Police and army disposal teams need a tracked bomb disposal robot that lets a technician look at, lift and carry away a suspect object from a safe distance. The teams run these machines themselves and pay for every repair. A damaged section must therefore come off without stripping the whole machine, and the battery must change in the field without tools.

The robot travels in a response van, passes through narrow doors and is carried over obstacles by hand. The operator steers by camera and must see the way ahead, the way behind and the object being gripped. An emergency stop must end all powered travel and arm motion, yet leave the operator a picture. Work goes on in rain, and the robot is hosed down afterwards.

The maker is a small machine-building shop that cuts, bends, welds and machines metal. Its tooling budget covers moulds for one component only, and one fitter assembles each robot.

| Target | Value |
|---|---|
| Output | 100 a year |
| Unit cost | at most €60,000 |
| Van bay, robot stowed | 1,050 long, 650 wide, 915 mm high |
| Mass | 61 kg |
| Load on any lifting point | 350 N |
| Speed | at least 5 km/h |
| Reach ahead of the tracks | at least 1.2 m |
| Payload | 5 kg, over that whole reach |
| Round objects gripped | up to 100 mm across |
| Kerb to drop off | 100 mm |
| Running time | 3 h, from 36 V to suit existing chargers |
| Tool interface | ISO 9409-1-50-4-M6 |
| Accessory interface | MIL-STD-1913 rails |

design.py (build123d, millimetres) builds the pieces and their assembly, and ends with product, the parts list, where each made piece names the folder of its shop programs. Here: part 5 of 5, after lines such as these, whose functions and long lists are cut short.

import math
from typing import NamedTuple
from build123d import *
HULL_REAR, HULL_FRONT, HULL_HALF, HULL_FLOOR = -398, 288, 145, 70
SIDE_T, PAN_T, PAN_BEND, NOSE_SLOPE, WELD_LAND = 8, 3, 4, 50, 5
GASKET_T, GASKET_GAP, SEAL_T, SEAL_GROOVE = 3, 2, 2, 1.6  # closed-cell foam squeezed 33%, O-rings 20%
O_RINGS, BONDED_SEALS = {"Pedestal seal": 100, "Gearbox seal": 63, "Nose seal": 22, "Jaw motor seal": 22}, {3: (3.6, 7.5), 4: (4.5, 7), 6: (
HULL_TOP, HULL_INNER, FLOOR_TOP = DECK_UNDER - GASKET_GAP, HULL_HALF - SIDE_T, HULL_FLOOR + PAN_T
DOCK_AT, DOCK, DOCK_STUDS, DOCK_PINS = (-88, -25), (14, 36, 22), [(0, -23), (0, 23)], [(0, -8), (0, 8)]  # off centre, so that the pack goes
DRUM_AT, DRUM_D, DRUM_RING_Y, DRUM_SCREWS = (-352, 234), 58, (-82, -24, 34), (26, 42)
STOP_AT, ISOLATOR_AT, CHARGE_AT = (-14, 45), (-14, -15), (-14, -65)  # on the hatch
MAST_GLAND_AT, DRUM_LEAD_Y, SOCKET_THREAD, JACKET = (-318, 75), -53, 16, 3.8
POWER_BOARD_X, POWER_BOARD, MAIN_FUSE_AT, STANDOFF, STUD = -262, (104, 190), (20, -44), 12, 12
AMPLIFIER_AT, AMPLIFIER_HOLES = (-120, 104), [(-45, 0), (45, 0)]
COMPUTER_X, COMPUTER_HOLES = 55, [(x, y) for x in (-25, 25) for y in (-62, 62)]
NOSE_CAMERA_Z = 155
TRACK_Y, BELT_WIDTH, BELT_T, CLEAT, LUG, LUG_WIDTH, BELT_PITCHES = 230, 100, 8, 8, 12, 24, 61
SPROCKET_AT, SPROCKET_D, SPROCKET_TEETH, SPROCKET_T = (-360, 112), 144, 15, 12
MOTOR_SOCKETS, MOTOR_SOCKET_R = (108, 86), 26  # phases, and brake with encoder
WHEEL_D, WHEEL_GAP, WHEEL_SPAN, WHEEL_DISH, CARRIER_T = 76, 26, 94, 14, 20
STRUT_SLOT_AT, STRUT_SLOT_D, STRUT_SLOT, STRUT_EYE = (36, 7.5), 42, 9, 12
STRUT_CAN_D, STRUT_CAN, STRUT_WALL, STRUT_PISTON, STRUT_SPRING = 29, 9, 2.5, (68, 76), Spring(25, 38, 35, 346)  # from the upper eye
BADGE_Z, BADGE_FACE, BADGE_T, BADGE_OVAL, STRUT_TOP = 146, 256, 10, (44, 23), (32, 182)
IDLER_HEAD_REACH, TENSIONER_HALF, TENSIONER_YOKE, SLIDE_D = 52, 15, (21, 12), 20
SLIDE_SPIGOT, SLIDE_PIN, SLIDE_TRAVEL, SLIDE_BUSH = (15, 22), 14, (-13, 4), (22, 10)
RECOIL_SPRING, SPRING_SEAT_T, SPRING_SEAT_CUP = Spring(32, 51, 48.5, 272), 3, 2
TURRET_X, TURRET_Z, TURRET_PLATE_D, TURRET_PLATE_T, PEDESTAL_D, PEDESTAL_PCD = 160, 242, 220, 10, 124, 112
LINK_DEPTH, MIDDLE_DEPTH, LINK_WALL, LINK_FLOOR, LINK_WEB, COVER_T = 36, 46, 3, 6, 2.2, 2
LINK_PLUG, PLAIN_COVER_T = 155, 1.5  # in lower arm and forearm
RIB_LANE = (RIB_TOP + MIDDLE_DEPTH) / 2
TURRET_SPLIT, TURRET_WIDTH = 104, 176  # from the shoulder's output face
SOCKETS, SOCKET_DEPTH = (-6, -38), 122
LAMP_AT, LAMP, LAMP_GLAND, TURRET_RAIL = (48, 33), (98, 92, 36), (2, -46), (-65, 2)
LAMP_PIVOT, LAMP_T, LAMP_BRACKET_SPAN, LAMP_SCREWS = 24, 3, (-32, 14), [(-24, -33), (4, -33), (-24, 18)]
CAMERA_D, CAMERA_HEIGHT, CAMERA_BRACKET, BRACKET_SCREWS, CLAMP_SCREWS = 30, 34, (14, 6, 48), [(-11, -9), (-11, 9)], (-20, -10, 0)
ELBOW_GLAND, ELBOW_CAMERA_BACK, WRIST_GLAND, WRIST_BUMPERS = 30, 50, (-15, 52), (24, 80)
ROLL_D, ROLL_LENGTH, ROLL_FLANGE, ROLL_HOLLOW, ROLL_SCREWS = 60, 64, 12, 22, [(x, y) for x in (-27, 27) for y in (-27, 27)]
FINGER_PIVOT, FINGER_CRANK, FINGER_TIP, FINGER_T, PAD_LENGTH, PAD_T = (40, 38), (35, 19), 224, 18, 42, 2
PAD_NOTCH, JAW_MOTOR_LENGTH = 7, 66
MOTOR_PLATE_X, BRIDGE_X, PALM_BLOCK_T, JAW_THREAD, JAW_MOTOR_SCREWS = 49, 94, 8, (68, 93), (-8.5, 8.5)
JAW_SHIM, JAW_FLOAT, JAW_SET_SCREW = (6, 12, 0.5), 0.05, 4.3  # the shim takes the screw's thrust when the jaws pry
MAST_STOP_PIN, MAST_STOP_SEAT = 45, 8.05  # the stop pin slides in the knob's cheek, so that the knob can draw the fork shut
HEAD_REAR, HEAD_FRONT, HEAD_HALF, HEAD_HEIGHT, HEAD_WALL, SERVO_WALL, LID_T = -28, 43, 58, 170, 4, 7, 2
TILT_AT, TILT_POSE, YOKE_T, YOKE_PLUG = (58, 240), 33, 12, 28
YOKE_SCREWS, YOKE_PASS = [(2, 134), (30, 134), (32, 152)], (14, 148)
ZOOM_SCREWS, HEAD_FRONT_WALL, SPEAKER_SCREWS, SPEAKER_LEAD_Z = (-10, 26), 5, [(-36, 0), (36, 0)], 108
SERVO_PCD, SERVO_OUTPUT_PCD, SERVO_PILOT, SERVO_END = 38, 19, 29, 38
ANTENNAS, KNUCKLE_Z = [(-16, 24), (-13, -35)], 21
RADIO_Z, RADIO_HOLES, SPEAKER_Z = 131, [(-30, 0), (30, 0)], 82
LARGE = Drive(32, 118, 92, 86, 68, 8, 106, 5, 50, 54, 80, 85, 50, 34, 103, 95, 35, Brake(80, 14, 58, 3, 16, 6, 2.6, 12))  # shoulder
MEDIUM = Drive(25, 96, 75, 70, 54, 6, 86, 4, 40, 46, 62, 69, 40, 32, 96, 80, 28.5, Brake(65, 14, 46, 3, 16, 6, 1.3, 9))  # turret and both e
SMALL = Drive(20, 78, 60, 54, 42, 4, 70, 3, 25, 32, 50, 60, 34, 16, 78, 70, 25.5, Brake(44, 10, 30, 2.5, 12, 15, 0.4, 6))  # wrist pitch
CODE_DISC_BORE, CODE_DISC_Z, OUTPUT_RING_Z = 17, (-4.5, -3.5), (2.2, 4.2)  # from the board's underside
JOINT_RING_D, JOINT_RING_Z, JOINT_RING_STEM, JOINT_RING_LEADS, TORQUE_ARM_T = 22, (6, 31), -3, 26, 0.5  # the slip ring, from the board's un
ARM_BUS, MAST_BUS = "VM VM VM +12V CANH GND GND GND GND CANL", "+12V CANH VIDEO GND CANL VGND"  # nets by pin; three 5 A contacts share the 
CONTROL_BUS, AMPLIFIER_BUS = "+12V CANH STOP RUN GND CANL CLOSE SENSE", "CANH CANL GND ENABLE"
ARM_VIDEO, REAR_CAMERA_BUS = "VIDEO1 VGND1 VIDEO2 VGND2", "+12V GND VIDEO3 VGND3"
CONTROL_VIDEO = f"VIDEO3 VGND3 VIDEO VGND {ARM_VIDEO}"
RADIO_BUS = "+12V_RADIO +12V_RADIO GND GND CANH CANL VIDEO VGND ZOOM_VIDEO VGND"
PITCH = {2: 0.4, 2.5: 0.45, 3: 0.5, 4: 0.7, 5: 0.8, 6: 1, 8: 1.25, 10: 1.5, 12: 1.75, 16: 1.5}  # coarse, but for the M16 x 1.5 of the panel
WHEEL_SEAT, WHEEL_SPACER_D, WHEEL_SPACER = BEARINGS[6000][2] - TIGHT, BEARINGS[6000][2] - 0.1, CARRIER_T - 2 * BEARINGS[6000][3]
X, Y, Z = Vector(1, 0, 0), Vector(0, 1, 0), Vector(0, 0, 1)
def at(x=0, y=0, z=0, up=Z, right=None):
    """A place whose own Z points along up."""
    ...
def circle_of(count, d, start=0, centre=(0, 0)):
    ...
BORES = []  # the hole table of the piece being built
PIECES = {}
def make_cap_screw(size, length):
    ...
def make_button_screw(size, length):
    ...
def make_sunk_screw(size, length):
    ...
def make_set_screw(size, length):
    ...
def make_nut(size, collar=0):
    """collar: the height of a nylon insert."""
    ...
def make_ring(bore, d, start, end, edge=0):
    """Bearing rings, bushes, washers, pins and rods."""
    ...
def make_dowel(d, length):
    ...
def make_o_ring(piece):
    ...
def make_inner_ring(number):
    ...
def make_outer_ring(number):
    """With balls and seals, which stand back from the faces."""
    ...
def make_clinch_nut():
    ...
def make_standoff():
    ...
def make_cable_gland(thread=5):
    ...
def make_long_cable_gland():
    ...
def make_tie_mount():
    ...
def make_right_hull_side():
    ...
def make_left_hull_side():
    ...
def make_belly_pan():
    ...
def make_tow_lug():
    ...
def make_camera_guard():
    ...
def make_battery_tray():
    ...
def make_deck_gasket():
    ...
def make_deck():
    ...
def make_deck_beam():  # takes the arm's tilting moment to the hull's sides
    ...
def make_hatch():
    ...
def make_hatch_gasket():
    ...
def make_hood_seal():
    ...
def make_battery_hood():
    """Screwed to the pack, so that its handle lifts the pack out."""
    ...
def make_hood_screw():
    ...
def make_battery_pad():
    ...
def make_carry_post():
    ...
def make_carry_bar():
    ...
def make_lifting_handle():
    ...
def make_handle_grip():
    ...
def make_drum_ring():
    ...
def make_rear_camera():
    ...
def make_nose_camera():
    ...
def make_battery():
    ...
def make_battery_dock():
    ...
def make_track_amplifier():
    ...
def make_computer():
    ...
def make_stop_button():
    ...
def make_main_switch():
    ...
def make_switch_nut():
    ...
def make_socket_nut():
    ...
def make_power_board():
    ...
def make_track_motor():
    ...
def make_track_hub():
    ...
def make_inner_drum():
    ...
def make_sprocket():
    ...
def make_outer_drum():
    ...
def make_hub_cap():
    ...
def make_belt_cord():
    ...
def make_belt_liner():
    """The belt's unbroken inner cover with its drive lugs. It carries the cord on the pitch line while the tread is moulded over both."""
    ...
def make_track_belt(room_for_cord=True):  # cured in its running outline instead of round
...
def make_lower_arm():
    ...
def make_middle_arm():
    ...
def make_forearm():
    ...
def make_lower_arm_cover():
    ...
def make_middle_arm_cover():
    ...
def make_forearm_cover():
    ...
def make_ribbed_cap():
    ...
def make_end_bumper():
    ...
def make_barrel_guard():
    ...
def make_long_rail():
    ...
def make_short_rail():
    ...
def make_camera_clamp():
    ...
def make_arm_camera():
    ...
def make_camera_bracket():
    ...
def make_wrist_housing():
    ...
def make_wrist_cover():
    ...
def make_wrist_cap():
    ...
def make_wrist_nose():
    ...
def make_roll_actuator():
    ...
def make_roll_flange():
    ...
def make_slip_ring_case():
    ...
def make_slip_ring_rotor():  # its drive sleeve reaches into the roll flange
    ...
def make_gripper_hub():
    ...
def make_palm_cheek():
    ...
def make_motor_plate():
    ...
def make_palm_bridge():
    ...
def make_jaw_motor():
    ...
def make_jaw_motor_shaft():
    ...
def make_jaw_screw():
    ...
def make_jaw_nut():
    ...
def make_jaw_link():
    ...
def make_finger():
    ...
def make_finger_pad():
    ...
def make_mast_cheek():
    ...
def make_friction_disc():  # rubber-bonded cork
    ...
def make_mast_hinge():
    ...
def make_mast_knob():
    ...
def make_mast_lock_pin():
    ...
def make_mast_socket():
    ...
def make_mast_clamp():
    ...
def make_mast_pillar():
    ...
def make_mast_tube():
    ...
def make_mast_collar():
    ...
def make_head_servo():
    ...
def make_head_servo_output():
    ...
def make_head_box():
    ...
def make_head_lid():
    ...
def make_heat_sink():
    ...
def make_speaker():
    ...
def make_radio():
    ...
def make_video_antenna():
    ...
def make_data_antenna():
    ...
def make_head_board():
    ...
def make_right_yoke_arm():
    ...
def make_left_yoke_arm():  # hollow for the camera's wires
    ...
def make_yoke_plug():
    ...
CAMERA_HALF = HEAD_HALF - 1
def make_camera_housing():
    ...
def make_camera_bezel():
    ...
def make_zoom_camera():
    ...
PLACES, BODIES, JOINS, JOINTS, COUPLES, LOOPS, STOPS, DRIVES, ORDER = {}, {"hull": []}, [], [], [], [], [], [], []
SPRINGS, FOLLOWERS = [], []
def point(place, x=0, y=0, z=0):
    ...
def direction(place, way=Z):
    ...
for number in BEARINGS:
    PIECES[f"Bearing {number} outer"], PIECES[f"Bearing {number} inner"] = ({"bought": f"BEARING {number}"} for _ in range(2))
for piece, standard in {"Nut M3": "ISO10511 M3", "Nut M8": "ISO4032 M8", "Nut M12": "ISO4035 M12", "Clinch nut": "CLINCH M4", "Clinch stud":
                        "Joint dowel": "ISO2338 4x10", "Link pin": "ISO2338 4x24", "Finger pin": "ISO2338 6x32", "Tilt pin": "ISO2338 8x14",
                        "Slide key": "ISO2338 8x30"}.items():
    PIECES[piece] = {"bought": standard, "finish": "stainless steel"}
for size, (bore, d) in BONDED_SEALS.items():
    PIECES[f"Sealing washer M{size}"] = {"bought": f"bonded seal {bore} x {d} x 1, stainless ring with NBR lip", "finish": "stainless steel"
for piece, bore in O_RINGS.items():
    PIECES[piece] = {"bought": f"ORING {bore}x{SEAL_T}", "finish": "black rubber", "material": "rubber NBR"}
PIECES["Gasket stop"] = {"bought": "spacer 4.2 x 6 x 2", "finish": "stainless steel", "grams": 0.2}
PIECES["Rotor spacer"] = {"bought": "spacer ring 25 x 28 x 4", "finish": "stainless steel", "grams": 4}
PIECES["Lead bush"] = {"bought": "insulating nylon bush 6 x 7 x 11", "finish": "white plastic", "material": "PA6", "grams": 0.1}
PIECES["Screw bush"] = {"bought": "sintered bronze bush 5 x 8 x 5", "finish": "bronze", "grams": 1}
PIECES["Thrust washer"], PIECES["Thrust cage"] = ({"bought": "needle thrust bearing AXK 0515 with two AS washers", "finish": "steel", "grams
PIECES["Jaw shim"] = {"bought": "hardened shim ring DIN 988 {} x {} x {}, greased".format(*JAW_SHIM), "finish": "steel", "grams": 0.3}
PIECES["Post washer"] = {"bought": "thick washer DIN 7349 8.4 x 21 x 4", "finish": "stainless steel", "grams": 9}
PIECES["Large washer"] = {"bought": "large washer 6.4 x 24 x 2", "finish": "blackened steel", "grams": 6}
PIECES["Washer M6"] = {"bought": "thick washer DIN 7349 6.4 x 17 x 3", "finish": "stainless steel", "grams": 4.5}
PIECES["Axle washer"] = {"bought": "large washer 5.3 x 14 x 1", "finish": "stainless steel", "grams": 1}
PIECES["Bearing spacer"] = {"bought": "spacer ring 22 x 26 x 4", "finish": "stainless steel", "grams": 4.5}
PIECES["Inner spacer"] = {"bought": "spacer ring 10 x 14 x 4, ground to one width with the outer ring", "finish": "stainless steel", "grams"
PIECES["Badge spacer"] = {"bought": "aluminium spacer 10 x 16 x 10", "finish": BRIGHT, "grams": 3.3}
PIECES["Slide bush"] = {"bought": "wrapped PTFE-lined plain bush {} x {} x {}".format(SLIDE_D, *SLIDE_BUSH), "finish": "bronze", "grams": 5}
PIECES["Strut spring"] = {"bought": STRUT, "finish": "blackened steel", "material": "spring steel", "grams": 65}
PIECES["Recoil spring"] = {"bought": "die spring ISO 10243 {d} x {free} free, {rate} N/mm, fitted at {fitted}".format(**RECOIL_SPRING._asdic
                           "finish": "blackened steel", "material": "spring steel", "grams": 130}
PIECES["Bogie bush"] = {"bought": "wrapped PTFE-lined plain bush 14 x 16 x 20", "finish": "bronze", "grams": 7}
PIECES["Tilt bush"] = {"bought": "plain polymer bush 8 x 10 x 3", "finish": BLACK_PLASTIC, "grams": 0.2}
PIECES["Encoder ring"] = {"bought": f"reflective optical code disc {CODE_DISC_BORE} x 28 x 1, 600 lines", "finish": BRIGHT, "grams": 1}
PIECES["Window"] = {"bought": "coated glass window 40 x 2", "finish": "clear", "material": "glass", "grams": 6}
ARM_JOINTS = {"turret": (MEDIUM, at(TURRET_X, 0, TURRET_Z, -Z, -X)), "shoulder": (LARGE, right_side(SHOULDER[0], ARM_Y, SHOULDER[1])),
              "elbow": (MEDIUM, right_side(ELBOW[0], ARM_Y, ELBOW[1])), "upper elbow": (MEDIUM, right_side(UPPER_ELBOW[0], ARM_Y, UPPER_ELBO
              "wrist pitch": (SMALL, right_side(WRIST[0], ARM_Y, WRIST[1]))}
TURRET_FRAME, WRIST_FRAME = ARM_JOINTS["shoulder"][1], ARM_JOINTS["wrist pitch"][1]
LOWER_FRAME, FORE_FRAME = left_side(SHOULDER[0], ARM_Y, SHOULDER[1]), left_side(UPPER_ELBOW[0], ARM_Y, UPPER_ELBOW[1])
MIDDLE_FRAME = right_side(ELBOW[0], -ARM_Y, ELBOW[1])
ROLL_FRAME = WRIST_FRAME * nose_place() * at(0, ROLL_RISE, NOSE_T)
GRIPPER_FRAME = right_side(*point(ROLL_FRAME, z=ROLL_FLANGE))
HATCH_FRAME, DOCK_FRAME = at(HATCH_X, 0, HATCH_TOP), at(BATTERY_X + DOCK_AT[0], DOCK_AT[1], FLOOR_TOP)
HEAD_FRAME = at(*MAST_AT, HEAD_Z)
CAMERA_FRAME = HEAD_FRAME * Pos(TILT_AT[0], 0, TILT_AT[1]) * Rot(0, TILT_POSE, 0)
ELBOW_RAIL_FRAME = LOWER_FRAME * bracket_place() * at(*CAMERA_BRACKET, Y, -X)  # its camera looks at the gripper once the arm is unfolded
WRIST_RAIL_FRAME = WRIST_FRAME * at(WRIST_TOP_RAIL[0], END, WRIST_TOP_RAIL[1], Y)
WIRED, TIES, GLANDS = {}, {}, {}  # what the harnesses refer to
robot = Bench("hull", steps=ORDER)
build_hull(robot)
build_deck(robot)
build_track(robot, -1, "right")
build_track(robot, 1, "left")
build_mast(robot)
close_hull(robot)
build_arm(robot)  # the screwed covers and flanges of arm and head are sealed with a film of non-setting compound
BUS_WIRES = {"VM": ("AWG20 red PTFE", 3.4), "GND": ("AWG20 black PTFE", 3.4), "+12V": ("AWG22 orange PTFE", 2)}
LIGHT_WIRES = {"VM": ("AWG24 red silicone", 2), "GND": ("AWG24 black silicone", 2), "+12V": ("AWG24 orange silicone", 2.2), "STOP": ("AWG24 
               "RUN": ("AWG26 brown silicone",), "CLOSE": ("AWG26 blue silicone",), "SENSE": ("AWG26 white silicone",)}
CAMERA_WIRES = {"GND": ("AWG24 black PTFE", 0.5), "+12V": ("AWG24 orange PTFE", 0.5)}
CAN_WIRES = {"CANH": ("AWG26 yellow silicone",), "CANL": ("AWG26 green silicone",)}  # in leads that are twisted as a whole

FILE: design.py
AMPLIFIER_WIRES = CAN_WIRES | {"GND": ("AWG24 black silicone", 0.5), "ENABLE": ("AWG24 brown silicone",)}
SOCKET_WIRES = CAN_WIRES | {"GND": ("AWG26 black silicone", 0.8), "+12V": ("AWG26 orange silicone", 0.8)}
PAIR, COAX = {"kind": "2x0.13 twisted pair", "d": 1.8}, {"kind": "coax 75 ohm, FEP", "d": 1.4}
MAST_PAIR, MAST_VIDEO = {"kind": "2x0.08 twisted pair robot cable", "d": 1.4}, {"kind": "1x0.05 screened robot cable", "d": 1.4}  # a served screen bears the pan's twist
CORE_COLOURS = {"+12V": "red", "GND": "black", "CANH": "yellow", "CANL": "green", "VIDEO": "white", "VGND": "grey"}
CAMERA_CABLE, MAST_CABLE = "4x0.14 screened PUR cable, video on its own screened core", "6x0.2 screened PUR robot cable, twisted CAN pair, video on its own screened core"
RING_WAYS, WRIST_VIDEO = f"{ARM_BUS} {ARM_VIDEO}", "- - VIDEO2 VGND2"  # beyond the elbow the first video channel is spare
HARNESSES = []


def harness(name, after, ends, runs, wires=(), holds=None, **more):
    HARNESSES.append({"name": name, "after": after, "ends": ends, "holds": holds or {}, "runs": runs, "wires": list(wires), **more})


def plug(board, ref, **more):
    return {"board": board, "ref": ref, **more}


def end(copy, by, place, **more):
    return {"on": copy, "by": by, "at": point(place), "out": direction(place), "row": direction(place, X), **more}


def ties(name, lift=6.5):
    return {f"tie{k}": {"tie": copy, "at": point(place, z=lift), "along": direction(place, X)} for k, (copy, place) in enumerate(TIES[name], 1)}


def braided(*via):
    return {"via": list(via), "cover": "braid"}


def tied_run(name, first=1):
    """The sleeved stretch from one tie of a row to its last."""
    via = [f"tie{first}"]
    for k, ((_, a), (_, b)) in enumerate(zip(TIES[name][first - 1:], TIES[name][first:]), first + 1):
        via += [round((b.position - a.position).length) + 3, f"tie{k}"]
    return braided(*via)


def in_gland(name):
    copy, place = GLANDS[name]
    return {"by": copy, "at": point(place, z=5), "along": direction(place)}


def matched(first_pins, last_pins):
    """Each net that both ends have, with its pin at either; a net with several pins takes them in turn."""
    free, found = first_pins.split(), []
    for k, net in enumerate(last_pins.split(), 1):
        if net != "-" and net in free:
            found.append((net, str(free.index(net) + 1), str(k)))
            free[free.index(net)] = "-"
    return found


def bus(first, first_pins, last, last_pins, sizes=BUS_WIRES, rail="+12V"):
    """A wire for each net that has a size. rail: the fused branch that its 12 V come from."""
    return [[net.replace("+12V", rail), f"{first}.{a}", f"{last}.{b}", *sizes[net]] for net, a, b in matched(first_pins, last_pins) if net in sizes]


def cores(pins, amps=0, rail="+12V"):
    return [[net.replace("+12V", rail), a, b, CORE_COLOURS[net.rstrip("123")], amps if net in ("+12V", "GND") else 0.02] for net, a, b in pins]


def signals(first, first_pins, last, last_pins, pair=PAIR, video=COAX):
    """The CAN pair and the coaxes between two ends."""
    kinds = [("CANH", "CANL", pair), *((f"VIDEO{n}", f"VGND{n}", video) for n in ("", 1, 2, 3))]
    lines = [(cable, [pins for pins in matched(first_pins, last_pins) if pins[0] in nets]) for *nets, cable in kinds]
    return [{**cable, "from": first, "to": last, "cores": cores(pins)} for cable, pins in lines if pins]


def jacketed(kind, first, first_pins, last, last_pins, amps=0.5, rail="+12V"):
    return [{"kind": kind, "d": JACKET, "from": first, "to": last, "cores": cores(matched(first_pins, last_pins), amps, rail)}]


def tube(name):
    """From a joint's slip ring through the cable tube to the output face."""
    return [point(ARM_JOINTS[name][1], z=z) for z in (20, -6)]


def over_board(name, x=0, y=0, z=0, up=Z):
    drive, frame = ARM_JOINTS[name]
    return frame * at(x, y, drive.board + z, up)


def board_of(name, ref, **more):
    return plug(WIRED[name]["board"], ref, keyed="by the length of its lead", **more)


def stem_of(name, **more):
    return end(WIRED[name]["stem"], "lead", over_board(name, z=JOINT_RING_STEM, up=-Z), pitch=0.5, **more)


def video_of(name, **more):
    return end(WIRED[name]["ring"], "JST GH 4", over_board(name, 0, JOINT_RING_D / 2, JOINT_RING_LEADS - 9, Y), **more)


def inline(mate, body, place, by="Micro-Fit 2x7", **more):
    """Half of a plug pair inside a link; its contacts go into the housing after threading."""
    return {"by": by, "mates": mate, "body": body, "at": point(place), "out": direction(place), "row": direction(place, X), "fitted_in_place": True, **more}


def strip(body, place, by="strip"):
    return {"by": by, "body": body, "at": point(place), "along": direction(place)}


def wire_hull():
    power, last, top, lid = "Power board-1", "Battery dock-1", FLOOR_TOP, "Hatch gasket-1"
    switch = [HATCH_FRAME * at(ISOLATOR_AT[0], ISOLATOR_AT[1] + s * 10.5, -32, Y * s) for s in (1, -1)]
    # the leads to the hatch are long enough to lay it on the deck beside its opening
    harness("Battery", last, {"pack": end(last, "lead", DOCK_FRAME * at(-DOCK[0] / 2, 0, 15, -X), pitch=8), "board": plug(power, "J1"),
                              "in": end("Main switch-1", "screw", switch[0]), "out": end("Main switch-1", "screw", switch[1])},
            [["pack", 270, [-203, -10, 130], [-208, 50, 165], [-235, 55, 178], "in"], ["pack", 130, [-200, -28, 135], "board"], ["board", 210, [-225, -85, 160], [-255, -90, 165], "out"]],
            [["PACK", "pack.2", "in.1", "AWG8 red silicone", 26], ["BATTERY", "out.1", "board.2", "AWG8 red silicone", 26], ["GND", "pack.1", "board.1", "AWG8 black silicone", 26]])
    harness("Charge", lid, {"board": plug(power, "J10"), "socket": end("Charge socket-1", "solder", HATCH_FRAME * at(*CHARGE_AT, -8, -Z), pitch=4)},
            [["board", 235, [-280, -72, 125], [-300, -68, 155], "socket"]],
            [["CHARGE", "socket.1", "board.1", "AWG20 red silicone", 4], ["GND", "socket.2", "board.2", "AWG20 black silicone", 4]])
    harness("Stop", lid, {"board": plug(power, "J7"), "button": end("Stop button-1", "screw", HATCH_FRAME * at(*STOP_AT, -40, -Z), pitch=6)},
            [["board", 200, [-290, 40, 115], [-305, 35, 140], "button"]],
            [["+12V_HULL", "board.1", "button.1", "AWG22 orange", 0.3], ["STOP", "board.2", "button.2", "AWG22 brown", 0.3]])
    for k, (s, side) in enumerate(((-1, "right"), (1, "left")), 1):
        amplifier, motor = f"Track amplifier-{k}", f"Track motor-{k}"
        supply, can, phases, sensors = (at(AMPLIFIER_AT[0] + x, s * (AMPLIFIER_AT[1] + y), top + 24) for x, y in ((-28, -16), (-28, -3), (-24, 13), (2, 15)))
        harness(f"Track supply, {side}", last, {"board": plug(power, f"J{1 + k}", keyed="by the length of its lead"), "amp": end(amplifier, "XT30", supply)},
                [["board", 125, [-190, s * 86, 135], "amp"]],
                [[side.upper(), "board.2", "amp.2", "AWG16 red silicone", 12], ["GND", "board.1", "amp.1", "AWG16 black silicone", 12]])
        harness(f"Track CAN, {side}", last, {"board": plug(power, f"J{7 + k}", keyed="by the length of its lead"), "amp": end(amplifier, "JST XH 4", can)},
                [{"via": ["board", 155, [-210, s * 100, 118], "amp"], "cover": "twisted"}], bus("board", AMPLIFIER_BUS, "amp", AMPLIFIER_BUS, AMPLIFIER_WIRES))
        windings, feedback = (at(SPROCKET_AT[0] + MOTOR_SOCKET_R, s * y, SPROCKET_AT[1], X) for y in MOTOR_SOCKETS)
        harness(f"Track motor, {side}", last, {"windings": end(motor, "MR30", windings), "feedback": end(motor, "Micro-Fit 2x3", feedback, keyed="by a label"),
                                               "phases": end(amplifier, "MR30", phases), "sensors": end(amplifier, "Micro-Fit 2x3", sensors)},
                [["windings", 100, "tie1"], ["feedback", 115, "tie1"], ["tie1", 110, "phases"], ["tie1", 140, "sensors"]],
                [[f"PH{p}", f"windings.{n}", f"phases.{n}", f"AWG16 {colour} silicone", 12] for n, (p, colour) in enumerate(zip("ABC", ("yellow", "green", "blue")), 1)]
                + [[net, f"feedback.{n}", f"sensors.{n}", "AWG26 white silicone", 0.3] for n, net in enumerate("BRAKE+ BRAKE- 5V 0V A B".split(), 1)],
                ties(f"{side} motor", 8))

    control, video, nose = (at(COMPUTER_X + x, y, top + 34) for x, y in ((-15, 40), (15, 40), (20, -40)))
    lines, videos = ("board", CONTROL_BUS, "computer", CONTROL_BUS), ("hub", CONTROL_VIDEO, "video", CONTROL_VIDEO)
    harness("Computer", last, {"board": plug(power, "J6"), "hub": plug(power, "J13"), "computer": end("Computer-1", "Micro-Fit 2x4", control), "video": end("Computer-1", "JST PH 8", video)},
            [["board", 145, "tie1"], ["hub", 145, "tie1"], tied_run("computer"), ["tie2", 145, "computer"], ["tie2", 170, "video"]],
            bus(*lines, LIGHT_WIRES, "+12V_HULL"), ties("computer"), cables=signals(*lines) + signals(*videos))
    lines, videos = ("board", ARM_BUS, "turret", ARM_BUS), ("hub", ARM_VIDEO, "video", ARM_VIDEO)
    harness("Hull bus", "@arm base", {"board": plug(power, "J4", after=lid), "hub": plug(power, "J12", after=lid), "turret": board_of("turret", "J1"), "video": video_of("turret")},
            [["turret", 65, "fork"], ["video", 44, "fork"], {"via": ["fork", 175, [TURRET_X - 30, 100, 135], [TURRET_X - 66, 118, 172], "tie1"], "cover": "braid"},
             tied_run("bus"), ["tie3", 185, "board"], ["tie3", 190, "hub"]],
            bus(*lines), {**ties("bus", 7.5), "fork": {"at": [TURRET_X + 8, 55, 92], "along": [0, 1, 0]}}, cables=signals(*lines) + signals(*videos))
    harness("Rear camera", GLANDS["drum"][0],
            {"board": plug(power, "J11", after=lid, fitted_in_place=True),
             "camera": end("Rear camera-1", "lead", at(DRUM_AT[0], DRUM_LEAD_Y, DRUM_AT[1] - DRUM_D / 2, -Z), pitch=0.8)},
            [["camera", 16, "gland", 185, "board"]], holds={"gland": in_gland("drum")},
            cables=jacketed(CAMERA_CABLE, "board", REAR_CAMERA_BUS, "camera", REAR_CAMERA_BUS, rail="+12V_HULL"))
    pins = "+12V GND VIDEO VGND"
    harness("Nose camera", last, {"computer": end("Computer-1", "Micro-Fit 2x2", nose),
                                  "camera": end("Nose camera-1", "lead", at(HULL_FRONT - PAN_T - 18, -24, NOSE_CAMERA_Z, -Y), pitch=0.8)},
            [["camera", 135, "tie1"], tied_run("nose camera"), ["tie2", 140, "computer"]], holds=ties("nose camera"), cables=jacketed(CAMERA_CABLE, "computer", pins, "camera", pins))


def camera_lead(k, frame, back=0):
    return end(f"Arm camera-{k}", "lead", frame * at(-36 - back, 0, CAMERA_HEIGHT, -X), pitch=0.8)

def wire_arm():
    threaded = {"fitted_in_place": True}  # the crimped contacts go into their housing after threading
    for name, (drive, frame) in ARM_JOINTS.items():
        parts, r = WIRED[name], drive.lead_r
        coil = at(4, 4 - r, drive.brake + 8, -Y) if drive.post_foot else at(9, -20, drive.brake + 6, -Y)
        harness(f"Motor leads, {name}", parts["last"],
                {"board": plug(parts["board"], "J3", **threaded), "brake": end(parts["brake"], "solder", frame * coil, pitch=2),
                 "stator": end(parts["stator"], "lead", frame * at(0, -r - 0.5, drive.gear + 12 + drive.motor), pitch=1.5)},
                [["stator", round(drive.board - drive.brake + r + 27.5), point(frame, 0, -r, drive.brake), point(frame, -1, -r - 2.5, drive.board + 14), "board"],
                 ["brake", round(drive.board - drive.brake + r + 14.5), point(frame, 3, -r - 3, drive.board + 1), point(frame, 4, -r - 2, drive.board + 18), "board"]],
                [[f"PH{p}", f"stator.{n}", f"board.{pin}", f"AWG22 {colour} silicone", 4] for n, (p, pin, colour) in enumerate(zip("ABC", (1, 4, 3), ("yellow", "green", "blue")), 1)]
                + [["VM_BRAKE", "brake.1", "board.2", "AWG26 red silicone", 0.35], ["BRAKE", "brake.2", "board.5", "AWG26 black silicone", 0.35]])
        (ref, side), lines = ("J1", -1) if name in ("elbow", "wrist pitch") else ("J2", 1), ("board", ARM_BUS, "ring", ARM_BUS)
        harness(f"Ring leads, {name}", parts["last"],
                {"board": board_of(name, ref), "ring": end(parts["ring"], "lead", over_board(name, 0, JOINT_RING_D / 2, JOINT_RING_LEADS, Y), pitch=0.6)},
                [["board", 62, *(point(over_board(name, side * x, y, JOINT_RING_LEADS + 2)) for x, y in ((22, 14), (10, 24))), "ring"]], bus(*lines), cables=signals(*lines))

    lines, videos = ("ring", RING_WAYS, "board", ARM_BUS), ("ring", RING_WAYS, "video", ARM_VIDEO)
    harness("Turret", TIES["turret"][0][0], {"ring": stem_of("turret"), "board": board_of("shoulder", "J1", after="@lower arm", **threaded),
                                             "video": video_of("shoulder", after="@lower arm", **threaded)},
            [braided("ring", 225, *tube("turret"), point(TURRET_FRAME, -75, -40, 58), "tie1"),
             ["tie1", 145, point(TURRET_FRAME, -80, -18, 149), point(TURRET_FRAME, -40, -2, 165), "board"],
             ["tie1", 175, point(TURRET_FRAME, -75, 5, 140), point(TURRET_FRAME, -22, 36, 153), "video"]],
            bus(*lines), ties("turret"), cables=signals(*lines) + signals(*videos))
    lines = ("ring", RING_WAYS, "plug", RING_WAYS)
    middle, holds = LOWER_FRAME * at(LINK_PLUG, LOWER_END[1], LINK_WEB + 7.5), ties("lower arm", 7.5)
    harness("Shoulder", "@lower arm", {"ring": stem_of("shoulder"), "plug": inline("Lower arm.plug", "lower arm", middle * at(up=-X), after="@middle arm")},
            [braided("ring", 263, *tube("shoulder"), point(LOWER_FRAME, 25, 6, 25), "tie1"), ["tie1", 39, "plug"]], bus(*lines), {"tie1": holds.pop("tie1")}, cables=signals(*lines))
    pins, outer = "+12V GND VIDEO1 VGND1", f"{ARM_BUS} {WRIST_VIDEO}"
    drives, tap, sleeves = "VM VM VM - - GND GND GND", "- - - +12V - - - - GND", "+12V GND"  # the cameras' supply branches in two solder sleeves
    splice, socket = (LOWER_FRAME * at(x, 8, LINK_DEPTH / 2) for x in (LINK_PLUG + 95, LINK_PLUG + 145))
    harness("Elbow camera", "@lower arm", {"plug": inline("Lower arm.socket", "lower arm", socket * at(up=X), "Micro-Fit 2x2", after="@middle arm"),
                                           "camera": camera_lead(1, ELBOW_RAIL_FRAME, ELBOW_CAMERA_BACK)},
            [["plug", 80, "gland", 245, [-178, 80, 254], [-240, 92, 238], [-298, 104, 226], "camera"]], holds={"gland": in_gland("elbow")},
            cables=jacketed(CAMERA_CABLE, "plug", pins, "camera", pins))
    harness("Lower arm", "@middle arm", {"plug": inline("Shoulder.plug", "lower arm", middle * at(up=X)), "ring": stem_of("elbow"),
                                         "splice": strip("lower arm", splice * at(up=X), "splice"), "socket": inline("Elbow camera.plug", "lower arm", socket * at(up=-X), "Micro-Fit 2x2")},
            [["plug", 39, "tie2"], tied_run("lower arm", 2), braided("tie3", 250, point(LOWER_FRAME, LOWER_END[0] - 25, LOWER_END[1], 25), *tube("elbow")[::-1], "ring"),
             ["tie2", 56, "splice", 44, "socket"]],
            bus("plug", drives, "ring", drives) + bus("plug", tap, "splice", sleeves, CAMERA_WIRES)
            + bus("splice", sleeves, "ring", tap, CAMERA_WIRES) + bus("splice", sleeves, "socket", pins, CAMERA_WIRES), holds,
            cables=signals("plug", RING_WAYS, "ring", outer) + signals("plug", RING_WAYS, "socket", pins))
    lines, videos = ("a", ARM_BUS, "b", ARM_BUS), ("video a", WRIST_VIDEO, "video b", WRIST_VIDEO)
    dips = [point(MIDDLE_FRAME, x, y, RIB_LANE) for x, y in ((56, -8), (MIDDLE_END[0] - 56, MIDDLE_END[1] - 16))]  # under the cover, over the ribs
    harness("Middle arm", "@middle arm", {"a": board_of("elbow", "J2"), "b": board_of("upper elbow", "J1"), "video a": video_of("elbow"), "video b": video_of("upper elbow")},
            [["a", 112, dips[0], "tie1"], ["video a", 150, point(over_board("elbow", 20, 31, 17)), "tie1"], tied_run("middle arm"),
             ["tie3", 125, dips[1], "b"], ["tie3", 165, point(over_board("upper elbow", -20, 31, 17)), "video b"]],
            bus(*lines), ties("middle arm", 7), cables=signals(*lines) + signals(*videos))
    lines = ("ring", outer, "plug", outer)
    middle, holds = FORE_FRAME * at(LINK_PLUG, 0, LINK_WEB + 7.5), ties("forearm", 7.5)
    harness("Upper elbow", "@wrist", {"ring": stem_of("upper elbow"), "plug": inline("Forearm.plug", "forearm", middle * at(up=-X))},
            [braided("ring", 260, *tube("upper elbow"), point(FORE_FRAME, 25, 0, 25), "tie1"), ["tie1", 39, "plug"]], bus(*lines), {"tie1": holds.pop("tie1")}, cables=signals(*lines))
    harness("Forearm", "@wrist", {"plug": inline("Upper elbow.plug", "forearm", middle * at(up=X)), "ring": stem_of("wrist pitch")},
            [["plug", 65, "tie2"], tied_run("forearm", 2), braided("tie3", 225, point(FORE_FRAME, FORE_END[0] - 25, 0, 25), *tube("wrist pitch")[::-1], "ring")],
            bus(*lines), holds, cables=signals(*lines))
    servo, pins = "VM GND CANH CANL", "+12V GND VIDEO2 VGND2"
    harness("Wrist", "@wrist", {"a": board_of("wrist pitch", "J2", **threaded), "tool": plug(WIRED["wrist pitch"]["board"], "J5", **threaded), "video": video_of("wrist pitch", **threaded),
                                "roll": end("Roll actuator-1", "JST PH 4", ROLL_FRAME * at(0, 22, -ROLL_LENGTH, -Z), **threaded),
                                "strip": strip("wrist", GLANDS["wrist"][1] * at(z=-7)), "camera": camera_lead(2, WRIST_RAIL_FRAME)},
            [["a", 95, point(WRIST_FRAME, 44, 22, 85), "roll"], ["tool", 90, point(WRIST_FRAME, 40, 30, 85), "roll"], ["a", 55, "fork"], ["video", 37, "fork"],
             ["fork", 67, point(WRIST_FRAME, 4, 37, 52), "strip"], ["strip", 12, "gland", 44, "camera"]],
            [["VM_TOOL", "tool.1", "roll.1", *LIGHT_WIRES["VM"]], ["GND", "tool.2", "roll.2", *LIGHT_WIRES["GND"]]] + bus("a", tap, "strip", pins, CAMERA_WIRES),
            {"gland": in_gland("wrist"), "fork": {"at": point(WRIST_FRAME, 16, 37, 88), "along": direction(WRIST_FRAME)}},
            cables=signals("a", ARM_BUS, "roll", servo) + signals("video", WRIST_VIDEO, "strip", pins) + jacketed(CAMERA_CABLE, "strip", pins, "camera", pins))
    harness("Slip ring", "Slip ring case-1", {"roll": end("Roll actuator-1", "JST PH 4", ROLL_FRAME * at(0, -22, -ROLL_LENGTH, -Z), keyed="by the length of its lead"),
                                              "ring": end("Slip ring case-1", "lead", ROLL_FRAME * at(0, 0, -ROLL_LENGTH - 2, -Z), pitch=1.4)},
            [{"via": ["roll", 32, "ring"], "cover": "twisted"}], bus("roll", servo, "ring", servo, LIGHT_WIRES | CAN_WIRES))
    harness("Gripper", "Gripper hub-1", {"ring": end("Slip ring rotor-1", "lead", ROLL_FRAME * at(z=-ROLL_HOLLOW), pitch=1.4),
                                         "motor": end("Jaw motor-1", "JST PH 4", GRIPPER_FRAME * at(MOTOR_PLATE_X - JAW_MOTOR_LENGTH, 0, 0, -X))},
            [{"via": ["ring", 65, *[point(ROLL_FRAME, x, y, 5 + k - ROLL_HOLLOW) for k, (x, y) in enumerate(circle_of(4, 16))], "motor"], "cover": "twisted"}],
            bus("ring", servo, "motor", servo, LIGHT_WIRES | CAN_WIRES))
    pins, accessory = "+12V LAMP CANH CANL GND", "+12V GND CANH CANL"
    sockets = {f"socket{k}": end(f"Accessory socket-{k}", "solder", TURRET_FRAME * at(TURRET_BACK + 8, y, SOCKET_DEPTH, X), pitch=1.2) for k, y in enumerate(SOCKETS, 1)}
    harness("Lamp and sockets", "@lower arm", {"board": plug(WIRED["shoulder"]["board"], "J4", **threaded), **sockets,
                                           "lamp": end("Lamp-1", "lead", TURRET_FRAME * at(LAMP_AT[0] + 3 - LAMP[0] / 2, 10, TURRET_WIDTH + LAMP_PIVOT, -X), pitch=1.2, after="Lamp-1")},
            [["board", 160, point(TURRET_FRAME, 40, 10, 159), point(TURRET_FRAME, 25, -35, 154), "gland"], ["gland", 95, "lamp"],
             {"via": ["board", 150, point(TURRET_FRAME, -45, 25, 149), "socket1"], "cover": "twisted"}, {"via": ["socket1", 45, "socket2"], "cover": "twisted"}],
            bus("board", pins, "socket1", accessory, SOCKET_WIRES, "+12V_SOCKETS") + bus("socket1", accessory, "socket2", accessory, SOCKET_WIRES, "+12V_SOCKETS"), {"gland": in_gland("lamp")},
            cables=[{"kind": "2x0.14 silicone cable", "d": JACKET, "from": "board", "to": "lamp", "cores": [["+12V_LAMP", "6", "1", "brown", 0.85], ["LAMP", "2", "2", "blue", 0.85]]}])


def fine(nets, first, last, start=1):
    return [[net, f"{first}.{start + n}", f"{last}.{n + 1}", "AWG28 white silicone", 0.85] for n, net in enumerate(nets.split()) if net != "-"]


def wire_mast():
    board, last = "Head board-1", "Mast lock pin-1"
    lines = ("strip", MAST_BUS, "head", MAST_BUS)  # inside the mast the cable's cores run loose, to turn with the head
    harness("Mast", last, {"power": plug("Power board-1", "J5", fitted_in_place=True, keyed="by a label"), "head": plug(board, "J1", fitted_in_place=True),
                           "strip": strip("mast", GLANDS["mast"][1] * at(z=-7))},
            [["power", 190, "deck", 345, [-345, 45, 305], [-380, 38, 340], [-415, 50, 385], [-430, 85, 430], "mast", 12, "strip"],
             ["strip", 195, point(HEAD_FRAME, z=-30), point(HEAD_FRAME, z=40), point(HEAD_FRAME, -12, 0, 75), "head"]],
            bus(*lines, LIGHT_WIRES, "+12V_MAST>+12V"), {"deck": in_gland("deck"), "mast": in_gland("mast")},
            cables=jacketed(MAST_CABLE, "power", MAST_BUS, "strip", MAST_BUS, 2.2, "+12V_MAST") + signals(*lines, MAST_PAIR, MAST_VIDEO))
    harness("Pan", last, {"board": plug(board, "J2"), "servo": end("Head servo-2", "lead", HEAD_FRAME * at(-4, -16, SERVO_END - 1), pitch=1)},
            [["board", 40, "servo"]], fine("PAN_A PAN_B +3V3 GND PAN_ANGLE", "board", "servo"))
    channel = [point(HEAD_FRAME, x, HEAD_HALF + y, z) for (x, z), y in ((YOKE_PASS, -14), (YOKE_PASS, 4), ((24, 169), 8), ((50, 223), 8), (TILT_AT, 0), (TILT_AT, -30))]
    harness("Tilt", last, {"board": plug(board, "J3", fitted_in_place=True), "camera": end("Zoom camera-1", "lead", CAMERA_FRAME * at(-24, -10, 0, -X), pitch=1),
                           "servo": end("Head servo-1", "lead", CAMERA_FRAME * at(16, CAMERA_HALF + 1 - SERVO_END, 0, -Y), pitch=1)},
            [["board", 233, *channel, "fork"], ["fork", 24, "servo"], ["fork", 65, point(CAMERA_FRAME, -30, 8), "camera"]],
            fine("TILT_A TILT_B +3V3 GND TILT_ANGLE", "board", "servo") + fine("+12V_ZOOM GND - - ZOOM", "board", "camera", 6),
            {"fork": {"at": point(CAMERA_FRAME, 0, CAMERA_HALF - SERVO_END), "along": [0, 1, 0]}},
            cables=[{"kind": "micro coax, robot cable", "d": 1.13, "from": "board", "to": "camera", "cores": [["ZOOM_VIDEO", "8", "3", "white", 0.02], ["VGND", "9", "4", "grey", 0.02]]}])
    radio = HEAD_FRAME * at(HEAD_FRONT - HEAD_FRONT_WALL - 16, 0, RADIO_Z, -X, -Y)
    harness("Radio", last, {"board": plug(board, "J4", keyed="by a label"), "radio": end("Radio-1", "JST GH 10", radio * at(14, -6), keyed="by a label")},
            [["board", 50, "radio"]], fine(RADIO_BUS, "board", "radio"))
    harness("Speaker", last, {"speaker": end("Speaker-1", "lead", HEAD_FRAME * at(HEAD_FRONT, 0, SPEAKER_LEAD_Z, -X), pitch=3),
                              "radio": end("Radio-1", "JST GH 2", radio * at(-4, -6), fitted_in_place=True)}, [["speaker", 48, "radio"]], fine("AUDIO+ AUDIO-", "speaker", "radio"))
    for piece, (x, y) in zip(("Video antenna", "Data antenna"), ANTENNAS):
        harness(piece, last, {"antenna": end(f"{piece}-1", "lead", HEAD_FRAME * at(x, y, HEAD_HEIGHT - 13, -Z)),
                              "radio": end("Radio-1", "U.FL", radio * at(-math.copysign(20, y), 8), exit=[0, math.copysign(1, y), 0], row=[0, 0, 1])},  # passes the stud's hole and nut
                [["antenna", 75, "radio"]], cables=[{"kind": "coax 1.13", "d": 1.13, "from": "antenna", "to": "radio"}])


wire_hull()
wire_arm()
wire_mast()

def copies(piece, make, *sizes):
    """Builds a piece once and sets it at each of its places. A bought unit's tapped holes go into the parts list."""
    BORES.clear()
    part = make(*sizes)
    if "bought" in PIECES[piece] and (taps := [bore for bore in BORES if bore.kind == "tap"]):
        PIECES[piece]["threads"] = PIECES[piece].get("threads", []) + [
            {"male": False, "d": tap.d, "pitch": PITCH[tap.d], "from": point(tap.place), "to": point(tap.place, z=-tap.depth)} for tap in taps]
    return [place * part for place in PLACES[piece]]


if __name__ == "__main__":
    assembly = Compound(children=[
        *copies("Belly pan", make_belly_pan),  # Belly pan
        *copies("Standoff", make_standoff),  # Standoff
        *copies("Clinch stud", make_ring, 0, 3, 0, STUD),  # Clinch stud
        *copies("Clinch nut", make_clinch_nut),  # Clinch nut
        *copies("Right hull side", make_right_hull_side),  # Right hull side
        *copies("Left hull side", make_left_hull_side),  # Left hull side
        *copies("Tow lug", make_tow_lug),  # Tow lug
        *copies("Battery tray", make_battery_tray),  # Battery tray
        *copies("Track motor", make_track_motor),  # Track motor
        *copies("Track hub", make_track_hub),  # Track hub
        *copies("Gearbox seal", make_o_ring, "Gearbox seal"),  # Gearbox seal
        *copies("Track amplifier", make_track_amplifier),  # Track amplifier
        *copies("Nut M3", make_nut, 3, 1.6),  # Nut M3
        *copies("Computer", make_computer),  # Computer
        *copies("Power board", make_power_board),  # Power board
        *copies("Nose camera", make_nose_camera),  # Nose camera
        *copies("Nose seal", make_o_ring, "Nose seal"),  # Nose seal
        *copies("Sealing washer M3", make_ring, *BONDED_SEALS[3], 0, 1),  # Sealing washer M3
        *copies("Tie mount", make_tie_mount),  # Tie mount
        *copies("Battery", make_battery),  # Battery
        *copies("Battery dock", make_battery_dock),  # Battery dock
        *copies("Hood screw", make_hood_screw),  # Hood screw
        *copies("Deck", make_deck),  # Deck
        *copies("Deck beam", make_deck_beam),  # Deck beam
        *copies("Hatch", make_hatch),  # Hatch
        *copies("Hatch gasket", make_hatch_gasket),  # Hatch gasket
        *copies("Lifting handle", make_lifting_handle),  # Lifting handle
        *copies("Sealing washer M6", make_ring, *BONDED_SEALS[6], 0, 1),  # Sealing washer M6
        *copies("Handle grip", make_handle_grip),  # Handle grip
        *copies("Drum ring", make_drum_ring),  # Drum ring
        *copies("Sealing washer M4", make_ring, *BONDED_SEALS[4], 0, 1),  # Sealing washer M4
        *copies("Rear camera", make_rear_camera),  # Rear camera
        *copies("Mast cheek", make_mast_cheek),  # Mast cheek
        *copies("Friction disc", make_friction_disc),  # Friction disc
        *copies("Stop button", make_stop_button),  # Stop button
        *copies("Main switch", make_main_switch),  # Main switch
        *copies("Switch nut", make_switch_nut),  # Switch nut
        *copies("Charge socket", make_charge_socket),  # Charge socket
        *copies("Socket nut", make_socket_nut),  # Socket nut
        *copies("Long cable gland", make_long_cable_gland),  # Long cable gland
        *copies("Circular spline 25", make_circular_spline, MEDIUM),  # Circular spline 25
        *copies("Flexspline 25", make_flexspline, MEDIUM),  # Flexspline 25
        *copies("Wave generator 25", make_wave_generator, MEDIUM),  # Wave generator 25
        *copies("Rotor shaft 25", make_rotor_shaft_25),  # Rotor shaft 25
        *copies("Motor housing 25", make_motor_housing_25),  # Motor housing 25
        *copies("Bearing 6805 outer", make_outer_ring, 6805),  # Bearing 6805 outer
        *copies("Bearing 6805 inner", make_inner_ring, 6805),  # Bearing 6805 inner
        *copies("Rotor spacer", make_ring, 25.1, 28, 0, 4),  # Rotor spacer
        *copies("Stator 25", make_stator, MEDIUM),  # Stator 25
        *copies("Rotor 25", make_rotor, MEDIUM),  # Rotor 25
        *copies("Bearing 6804 outer", make_outer_ring, 6804),  # Bearing 6804 outer
        *copies("Bearing 6804 inner", make_inner_ring, 6804),  # Bearing 6804 inner
        *copies("End plate 25", make_end_plate_25),  # End plate 25
        *copies("Brake magnet 25", make_brake_magnet, MEDIUM),  # Brake magnet 25
        *copies("Brake disc 25", make_brake_disc, MEDIUM),  # Brake disc 25
        *copies("Lead bush", make_ring, 6, 6.95, -11, 0),  # Lead bush
        *copies("Encoder ring", make_ring, CODE_DISC_BORE, 28, *CODE_DISC_Z),  # Encoder ring
        *copies("Board post", make_board_post),  # Board post
        *copies("Short board post", make_short_board_post),  # Short board post
        *copies("Joint board", make_joint_board),  # Joint board
        *copies("Cable tube 25", make_cable_tube_25),  # Cable tube 25
        *copies("Output encoder ring", make_output_encoder_ring),  # Output encoder ring
        *copies("Joint slip ring case", make_joint_slip_ring_case),  # Joint slip ring case
        *copies("Joint slip ring rotor", make_joint_slip_ring_rotor),  # Joint slip ring rotor
        *copies("Joint dowel", make_dowel, 4, 10),  # Joint dowel
        *copies("Pedestal", make_pedestal),  # Pedestal
        *copies("Slewing ring inner", make_slewing_ring_inner),  # Slewing ring inner
        *copies("Slewing ring outer", make_slewing_ring_outer),  # Slewing ring outer
        *copies("Slewing clamp", make_slewing_clamp),  # Slewing clamp
        *copies("Slewing housing", make_slewing_housing),  # Slewing housing
        *copies("Drive pin", make_drive_pin),  # Drive pin
        *copies("Pedestal seal", make_o_ring, "Pedestal seal"),  # Pedestal seal
        *copies("Turret plate", make_turret_plate),  # Turret plate
        *copies("Turret body", make_turret_body),  # Turret body
        *copies("Deck gasket", make_deck_gasket),  # Deck gasket
        *copies("Gasket stop", make_ring, 4.2, 6, 0, GASKET_GAP),  # Gasket stop
        *copies("Battery hood", make_battery_hood),  # Battery hood
        *copies("Carry post", make_carry_post),  # Carry post
        *copies("Carry bar", make_carry_bar),  # Carry bar
        *copies("Battery pad", make_battery_pad),  # Battery pad
        *copies("Hood seal", make_hood_seal),  # Hood seal
        *copies("Camera guard", make_camera_guard),  # Camera guard
        *copies("Track frame", make_track_frame),  # Track frame
        *copies("Frame spacer", make_frame_spacer),  # Frame spacer
        *copies("Roller axle", make_roller_axle),  # Roller axle
        *copies("Post washer", make_ring, 8.4, 21, 0, 4),  # Post washer
        *copies("Top roller", make_top_roller),  # Top roller
        *copies("Bearing 6000 outer", make_outer_ring, 6000),  # Bearing 6000 outer
        *copies("Bearing 6000 inner", make_inner_ring, 6000),  # Bearing 6000 inner
        *copies("Roller cap", make_roller_cap),  # Roller cap
        *copies("Axle washer", make_ring, 5.3, 14, 0, 1),  # Axle washer
        *copies("Tensioner block", make_tensioner_block),  # Tensioner block
        *copies("Slide bush", make_ring, SLIDE_D, SLIDE_BUSH[0] + 0.04, 0, SLIDE_BUSH[1]),  # Slide bush
        *copies("Recoil spring", make_spring, RECOIL_SPRING),  # Recoil spring
        *copies("Spring seat", make_spring_seat),  # Spring seat
        *copies("Idler head", make_idler_head),  # Idler head
        *copies("Idler slide", make_idler_slide),  # Idler slide
        *copies("Slide key", make_dowel, 8, 2 * TENSIONER_HALF),  # Slide key
        *copies("Bearing spacer", make_ring, 22, WHEEL_SPACER_D, -WHEEL_SPACER / 2, WHEEL_SPACER / 2),  # Bearing spacer
        *copies("Inner spacer", make_ring, 10.1, 14, -WHEEL_SPACER / 2, WHEEL_SPACER / 2),  # Inner spacer
        *copies("Wheel axle", make_wheel_axle),  # Wheel axle
        *copies("Wheel", make_wheel),  # Wheel
        *copies("Nut M12", make_nut, 12),  # Nut M12
        *copies("Bogie post", make_bogie_post),  # Bogie post
        *copies("Bogie", make_bogie),  # Bogie
        *copies("Bogie bush", make_ring, 14, 16.04, -CARRIER_T / 2, CARRIER_T / 2),  # Bogie bush
        *copies("Strut body", make_strut_body),  # Strut body
        *copies("Strut rod", make_strut_rod),  # Strut rod
        *copies("Strut plunger", make_strut_plunger),  # Strut plunger
        *copies("Strut spring", make_spring, STRUT_SPRING, STRUT_SEATS[0]),  # Strut spring
        *copies("Strut pin", make_dowel, 6, CARRIER_T),  # Strut pin
        *copies("Badge post", make_badge_post),  # Badge post
        *copies("Badge spacer", make_ring, 10.1, 16, 0, BADGE_FACE - BADGE_T - TRACK_Y - STRUT_EYE / 2),  # Badge spacer
        *copies("Large washer", make_ring, 6.4, 24, 0, 2),  # Large washer
        *copies("Badge plate", make_badge_plate),  # Badge plate
        *copies("Oval plate", make_oval_plate),  # Oval plate
        *copies("Washer M6", make_ring, 6.4, 17, 0, 3),  # Washer M6
        *copies("Inner drum", make_inner_drum),  # Inner drum
        *copies("Sprocket", make_sprocket),  # Sprocket
        *copies("Belt liner", make_belt_liner),  # Belt liner
        *copies("Belt cord", make_belt_cord),  # Belt cord
        *copies("Track belt", make_track_belt),  # Track belt
        *copies("Outer drum", make_outer_drum),  # Outer drum
        *copies("Hub cap", make_hub_cap),  # Hub cap
        *copies("Circular spline 32", make_circular_spline, LARGE),  # Circular spline 32
        *copies("Flexspline 32", make_flexspline, LARGE),  # Flexspline 32
        *copies("Wave generator 32", make_wave_generator, LARGE),  # Wave generator 32
        *copies("Rotor shaft 32", make_rotor_shaft_32),  # Rotor shaft 32
        *copies("Motor housing 32", make_motor_housing_32),  # Motor housing 32
        *copies("Stator 32", make_stator, LARGE),  # Stator 32
        *copies("Rotor 32", make_rotor, LARGE),  # Rotor 32
        *copies("End plate 32", make_end_plate_32),  # End plate 32
        *copies("Brake magnet 32", make_brake_magnet, LARGE),  # Brake magnet 32
        *copies("Brake disc 32", make_brake_disc, LARGE),  # Brake disc 32
        *copies("Cable tube 32", make_cable_tube_32),  # Cable tube 32
        *copies("Lower arm", make_lower_arm),  # Lower arm
        *copies("End bumper", make_end_bumper),  # End bumper
        *copies("Camera bracket", make_camera_bracket),  # Camera bracket
        *copies("Short rail", make_short_rail),  # Short rail
        *copies("Camera clamp", make_camera_clamp),  # Camera clamp
        *copies("Arm camera", make_arm_camera),  # Arm camera
        *copies("Turret cover", make_turret_cover),  # Turret cover
        *copies("Accessory socket", make_accessory_socket),  # Accessory socket
        *copies("Cable gland", make_cable_gland),  # Cable gland
        *copies("Lamp bracket", make_lamp_bracket),  # Lamp bracket
        *copies("Lamp", make_lamp),  # Lamp
        *copies("Middle arm", make_middle_arm),  # Middle arm
        *copies("Barrel guard", make_barrel_guard),  # Barrel guard
        *copies("Forearm", make_forearm),  # Forearm
        *copies("Wrist housing", make_wrist_housing),  # Wrist housing
        *copies("Circular spline 20", make_circular_spline, SMALL),  # Circular spline 20
        *copies("Flexspline 20", make_flexspline, SMALL),  # Flexspline 20
        *copies("Wave generator 20", make_wave_generator, SMALL),  # Wave generator 20
        *copies("Rotor shaft 20", make_rotor_shaft_20),  # Rotor shaft 20
        *copies("Motor housing 20", make_motor_housing_20),  # Motor housing 20
        *copies("Stator 20", make_stator, SMALL),  # Stator 20
        *copies("Rotor 20", make_rotor, SMALL),  # Rotor 20
        *copies("End plate 20", make_end_plate_20),  # End plate 20
        *copies("Brake magnet 20", make_brake_magnet, SMALL),  # Brake magnet 20
        *copies("Brake disc 20", make_brake_disc, SMALL),  # Brake disc 20
        *copies("Cable tube 20", make_cable_tube_20),  # Cable tube 20
        *copies("Wrist nose", make_wrist_nose),  # Wrist nose
        *copies("Roll actuator", make_roll_actuator),  # Roll actuator
        *copies("Roll flange", make_roll_flange),  # Roll flange
        *copies("Slip ring case", make_slip_ring_case),  # Slip ring case
        *copies("Slip ring rotor", make_slip_ring_rotor),  # Slip ring rotor
        *copies("Gripper hub", make_gripper_hub),  # Gripper hub
        *copies("Jaw motor seal", make_o_ring, "Jaw motor seal"),  # Jaw motor seal
        *copies("Motor plate", make_motor_plate),  # Motor plate
        *copies("Jaw motor", make_jaw_motor),  # Jaw motor
        *copies("Jaw motor shaft", make_jaw_motor_shaft),  # Jaw motor shaft
        *copies("Jaw shim", make_ring, JAW_SHIM[0] + 0.1, JAW_SHIM[1], 0, JAW_SHIM[2]),  # Jaw shim
        *copies("Jaw screw", make_jaw_screw),  # Jaw screw
        *copies("Jaw nut", make_jaw_nut),  # Jaw nut
        *copies("Thrust washer", make_ring, 5, 15, 0, 1),  # Thrust washer
        *copies("Thrust cage", make_ring, 5.1, 15, 1, 4),  # Thrust cage
        *copies("Palm bridge", make_palm_bridge),  # Palm bridge
        *copies("Screw bush", make_ring, 5, 8.02, 0, 5),  # Screw bush
        *copies("Palm cheek", make_palm_cheek),  # Palm cheek
        *copies("Jaw link", make_jaw_link),  # Jaw link
        *copies("Finger pin", make_dowel, 6, 32),  # Finger pin
        *copies("Finger", make_finger),  # Finger
        *copies("Finger pad", make_finger_pad),  # Finger pad
        *copies("Link pin", make_dowel, 4, 24),  # Link pin
        *copies("Lower arm cover", make_lower_arm_cover),  # Lower arm cover
        *copies("Forearm cover", make_forearm_cover),  # Forearm cover
        *copies("Middle arm cover", make_middle_arm_cover),  # Middle arm cover
        *copies("Long rail", make_long_rail),  # Long rail
        *copies("Ribbed cap", make_ribbed_cap),  # Ribbed cap
        *copies("Wrist cover", make_wrist_cover),  # Wrist cover
        *copies("Wrist cap", make_wrist_cap),  # Wrist cap
        *copies("Camera housing", make_camera_housing),  # Camera housing
        *copies("Tilt bush", make_ring, 8.05, 10.06, 0, 3),  # Tilt bush
        *copies("Head servo", make_head_servo),  # Head servo
        *copies("Head servo output", make_head_servo_output),  # Head servo output
        *copies("Zoom camera", make_zoom_camera),  # Zoom camera
        *copies("Left yoke arm", make_left_yoke_arm),  # Left yoke arm
        *copies("Head box", make_head_box),  # Head box
        *copies("Mast collar", make_mast_collar),  # Mast collar
        *copies("Video antenna", make_video_antenna),  # Video antenna
        *copies("Data antenna", make_data_antenna),  # Data antenna
        *copies("Nut M8", make_nut, 8),  # Nut M8
        *copies("Radio", make_radio),  # Radio
        *copies("Head board", make_head_board),  # Head board
        *copies("Speaker", make_speaker),  # Speaker
        *copies("Right yoke arm", make_right_yoke_arm),  # Right yoke arm
        *copies("Tilt pin", make_dowel, 8, 14),  # Tilt pin
        *copies("Heat sink", make_heat_sink),  # Heat sink
        *copies("Mast hinge", make_mast_hinge),  # Mast hinge
        *copies("Mast socket", make_mast_socket),  # Mast socket
        *copies("Mast pillar", make_mast_pillar),  # Mast pillar
        *copies("Mast clamp", make_mast_clamp),  # Mast clamp
        *copies("Mast tube", make_mast_tube),  # Mast tube
        *copies("Mast stop pin", make_dowel, 8, MAST_STOP_PIN),  # Mast stop pin
        *copies("Mast lock pin", make_mast_lock_pin),  # Mast lock pin
        *copies("Mast knob", make_mast_knob),  # Mast knob
        *copies("Head lid", make_head_lid),  # Head lid
        *copies("Yoke plug", make_yoke_plug),  # Yoke plug
        *copies("Camera bezel", make_camera_bezel),  # Camera bezel
        *copies("Window", make_ring, 0, 40, 0, 2),  # Window
        *copies("Button screw M3x5", make_button_screw, 3, 5),  # Button screw M3x5
        *copies("Button screw M3x6", make_button_screw, 3, 6),  # Button screw M3x6
        *copies("Button screw M3x8", make_button_screw, 3, 8),  # Button screw M3x8
        *copies("Button screw M3x10", make_button_screw, 3, 10),  # Button screw M3x10
        *copies("Button screw M3x20", make_button_screw, 3, 20),  # Button screw M3x20
        *copies("Button screw M4x8", make_button_screw, 4, 8),  # Button screw M4x8
        *copies("Button screw M4x12", make_button_screw, 4, 12),  # Button screw M4x12
        *copies("Button screw M4x14", make_button_screw, 4, 14),  # Button screw M4x14
        *copies("Button screw M4x16", make_button_screw, 4, 16),  # Button screw M4x16
        *copies("Button screw M4x20", make_button_screw, 4, 20),  # Button screw M4x20
        *copies("Button screw M5x10", make_button_screw, 5, 10),  # Button screw M5x10
        *copies("Button screw M5x16", make_button_screw, 5, 16),  # Button screw M5x16
        *copies("Button screw M6x12", make_button_screw, 6, 12),  # Button screw M6x12
        *copies("Button screw M6x14", make_button_screw, 6, 14),  # Button screw M6x14
        *copies("Cap screw M2.5x6", make_cap_screw, 2.5, 6),  # Cap screw M2.5x6
        *copies("Cap screw M2.5x8", make_cap_screw, 2.5, 8),  # Cap screw M2.5x8
        *copies("Cap screw M2.5x12", make_cap_screw, 2.5, 12),  # Cap screw M2.5x12
        *copies("Cap screw M3x8", make_cap_screw, 3, 8),  # Cap screw M3x8
        *copies("Cap screw M3x10", make_cap_screw, 3, 10),  # Cap screw M3x10
        *copies("Cap screw M3x12", make_cap_screw, 3, 12),  # Cap screw M3x12
        *copies("Cap screw M3x16", make_cap_screw, 3, 16),  # Cap screw M3x16
        *copies("Cap screw M3x25", make_cap_screw, 3, 25),  # Cap screw M3x25
        *copies("Cap screw M3x35", make_cap_screw, 3, 35),  # Cap screw M3x35
        *copies("Cap screw M4x12", make_cap_screw, 4, 12),  # Cap screw M4x12
        *copies("Cap screw M4x14", make_cap_screw, 4, 14),  # Cap screw M4x14
        *copies("Cap screw M4x16", make_cap_screw, 4, 16),  # Cap screw M4x16
        *copies("Cap screw M4x20", make_cap_screw, 4, 20),  # Cap screw M4x20
        *copies("Cap screw M4x40", make_cap_screw, 4, 40),  # Cap screw M4x40
        *copies("Cap screw M4x80", make_cap_screw, 4, 80),  # Cap screw M4x80
        *copies("Cap screw M5x20", make_cap_screw, 5, 20),  # Cap screw M5x20
        *copies("Cap screw M5x50", make_cap_screw, 5, 50),  # Cap screw M5x50
        *copies("Cap screw M5x55", make_cap_screw, 5, 55),  # Cap screw M5x55
        *copies("Cap screw M6x12", make_cap_screw, 6, 12),  # Cap screw M6x12
        *copies("Cap screw M6x16", make_cap_screw, 6, 16),  # Cap screw M6x16
        *copies("Cap screw M6x20", make_cap_screw, 6, 20),  # Cap screw M6x20
        *copies("Cap screw M6x25", make_cap_screw, 6, 25),  # Cap screw M6x25
        *copies("Cap screw M6x35", make_cap_screw, 6, 35),  # Cap screw M6x35
        *copies("Cap screw M6x45", make_cap_screw, 6, 45),  # Cap screw M6x45
        *copies("Cap screw M6x50", make_cap_screw, 6, 50),  # Cap screw M6x50
        *copies("Cap screw M8x16", make_cap_screw, 8, 16),  # Cap screw M8x16
        *copies("Cap screw M8x30", make_cap_screw, 8, 30),  # Cap screw M8x30
        *copies("Cap screw M8x60", make_cap_screw, 8, 60),  # Cap screw M8x60
        *copies("Set screw M3x5", make_set_screw, 3, 5),  # Set screw M3x5
        *copies("Set screw M4x5", make_set_screw, 4, 5),  # Set screw M4x5
        *copies("Set screw M4x10", make_set_screw, 4, 10),  # Set screw M4x10
        *copies("Set screw M12x35", make_set_screw, 12, 35),  # Set screw M12x35
        *copies("Sunk screw M3x12", make_sunk_screw, 3, 12),  # Sunk screw M3x12
        *copies("Sunk screw M3x16", make_sunk_screw, 3, 16),  # Sunk screw M3x16
        *copies("Sunk screw M4x10", make_sunk_screw, 4, 10),  # Sunk screw M4x10
        *copies("Sunk screw M4x12", make_sunk_screw, 4, 12),  # Sunk screw M4x12
        *copies("Sunk screw M4x14", make_sunk_screw, 4, 14),  # Sunk screw M4x14
        *copies("Sunk screw M4x16", make_sunk_screw, 4, 16),  # Sunk screw M4x16
        *copies("Sunk screw M5x16", make_sunk_screw, 5, 16),  # Sunk screw M5x16
        *copies("Sunk screw M8x16", make_sunk_screw, 8, 16),  # Sunk screw M8x16
    ])

    product = {
        "name": "Tracked bomb disposal robot",
        "yearly": 100,
        "pieces": PIECES,
        "bodies": BODIES,
        "joins": JOINS,
        "joints": JOINTS,
        "stops": STOPS,
        "loops": LOOPS,
        "springs": SPRINGS,
        "followers": FOLLOWERS,
        "couples": COUPLES,
        "drives": DRIVES,
        # The drives hold 5 kg in every pose, and the chassis stands with the empty arm in every pose. It would tip over the end wheels at 217.5
        # and over the tracks' edges at 280. The computer limits the load moment: from the joints' angles, the shoulder's current and its tilt sensor
        # it stops any move that takes the centre of mass past 185 ahead or 240 aside. On the level that leaves 5 kg to 1.2 m and 2 kg to 1.45 m from the shoulder.
        # It also holds the tracks to SPEED_LIMITS, and gives the first only with the arm stowed; the amplifiers keep the last limit they were given.
        # A stop on the spring brakes, at 0.56 g, then rocks the robot with its arm out by about 1 degree at most
        "tools": [{"on": "Palm bridge-1", "at": point(GRIPPER_FRAME, FINGER_TIP - PAD_LENGTH), "payload_kg": 5}],
        "harnesses": HARNESSES,
        "order": ORDER,
        "show": [{"move": {"right track": 360, "left track": 360, "pan": 40, "tilt": 30}, "seconds": 1.5},
                 {"move": {"shoulder": 45, "elbow": 15, "upper elbow": 45, "pan": 0}, "seconds": 1},
                 {"move": {"shoulder": 65, "elbow": 50, "upper elbow": 165, "wrist pitch": 140, "wrist roll": 90, "grip": 2400, "tilt": 15}, "seconds": 2},
                 {"move": {"shoulder": 85}, "seconds": 1},
                 {"move": {"grip": 600}, "seconds": 0.8},
                 {"move": {"shoulder": 60, "elbow": 70, "turret": 60, "pan": 45, "tilt": 40}, "seconds": 1.5}],
        "spec": {"grams": 61000, "volts": 36, "run_hours": 3, "size": [None, None, 915],
                 "mates": [["Roll flange-1", "PCD 50"]],
                 "loads": [{"on": "Finger-2", "newtons": 50, "way": [0, 0, -1], "at": point(GRIPPER_FRAME, FINGER_TIP - PAD_LENGTH)},
                           {"on": "Handle grip-1", "newtons": 350, "way": [0, 0, 1]}]},
    }
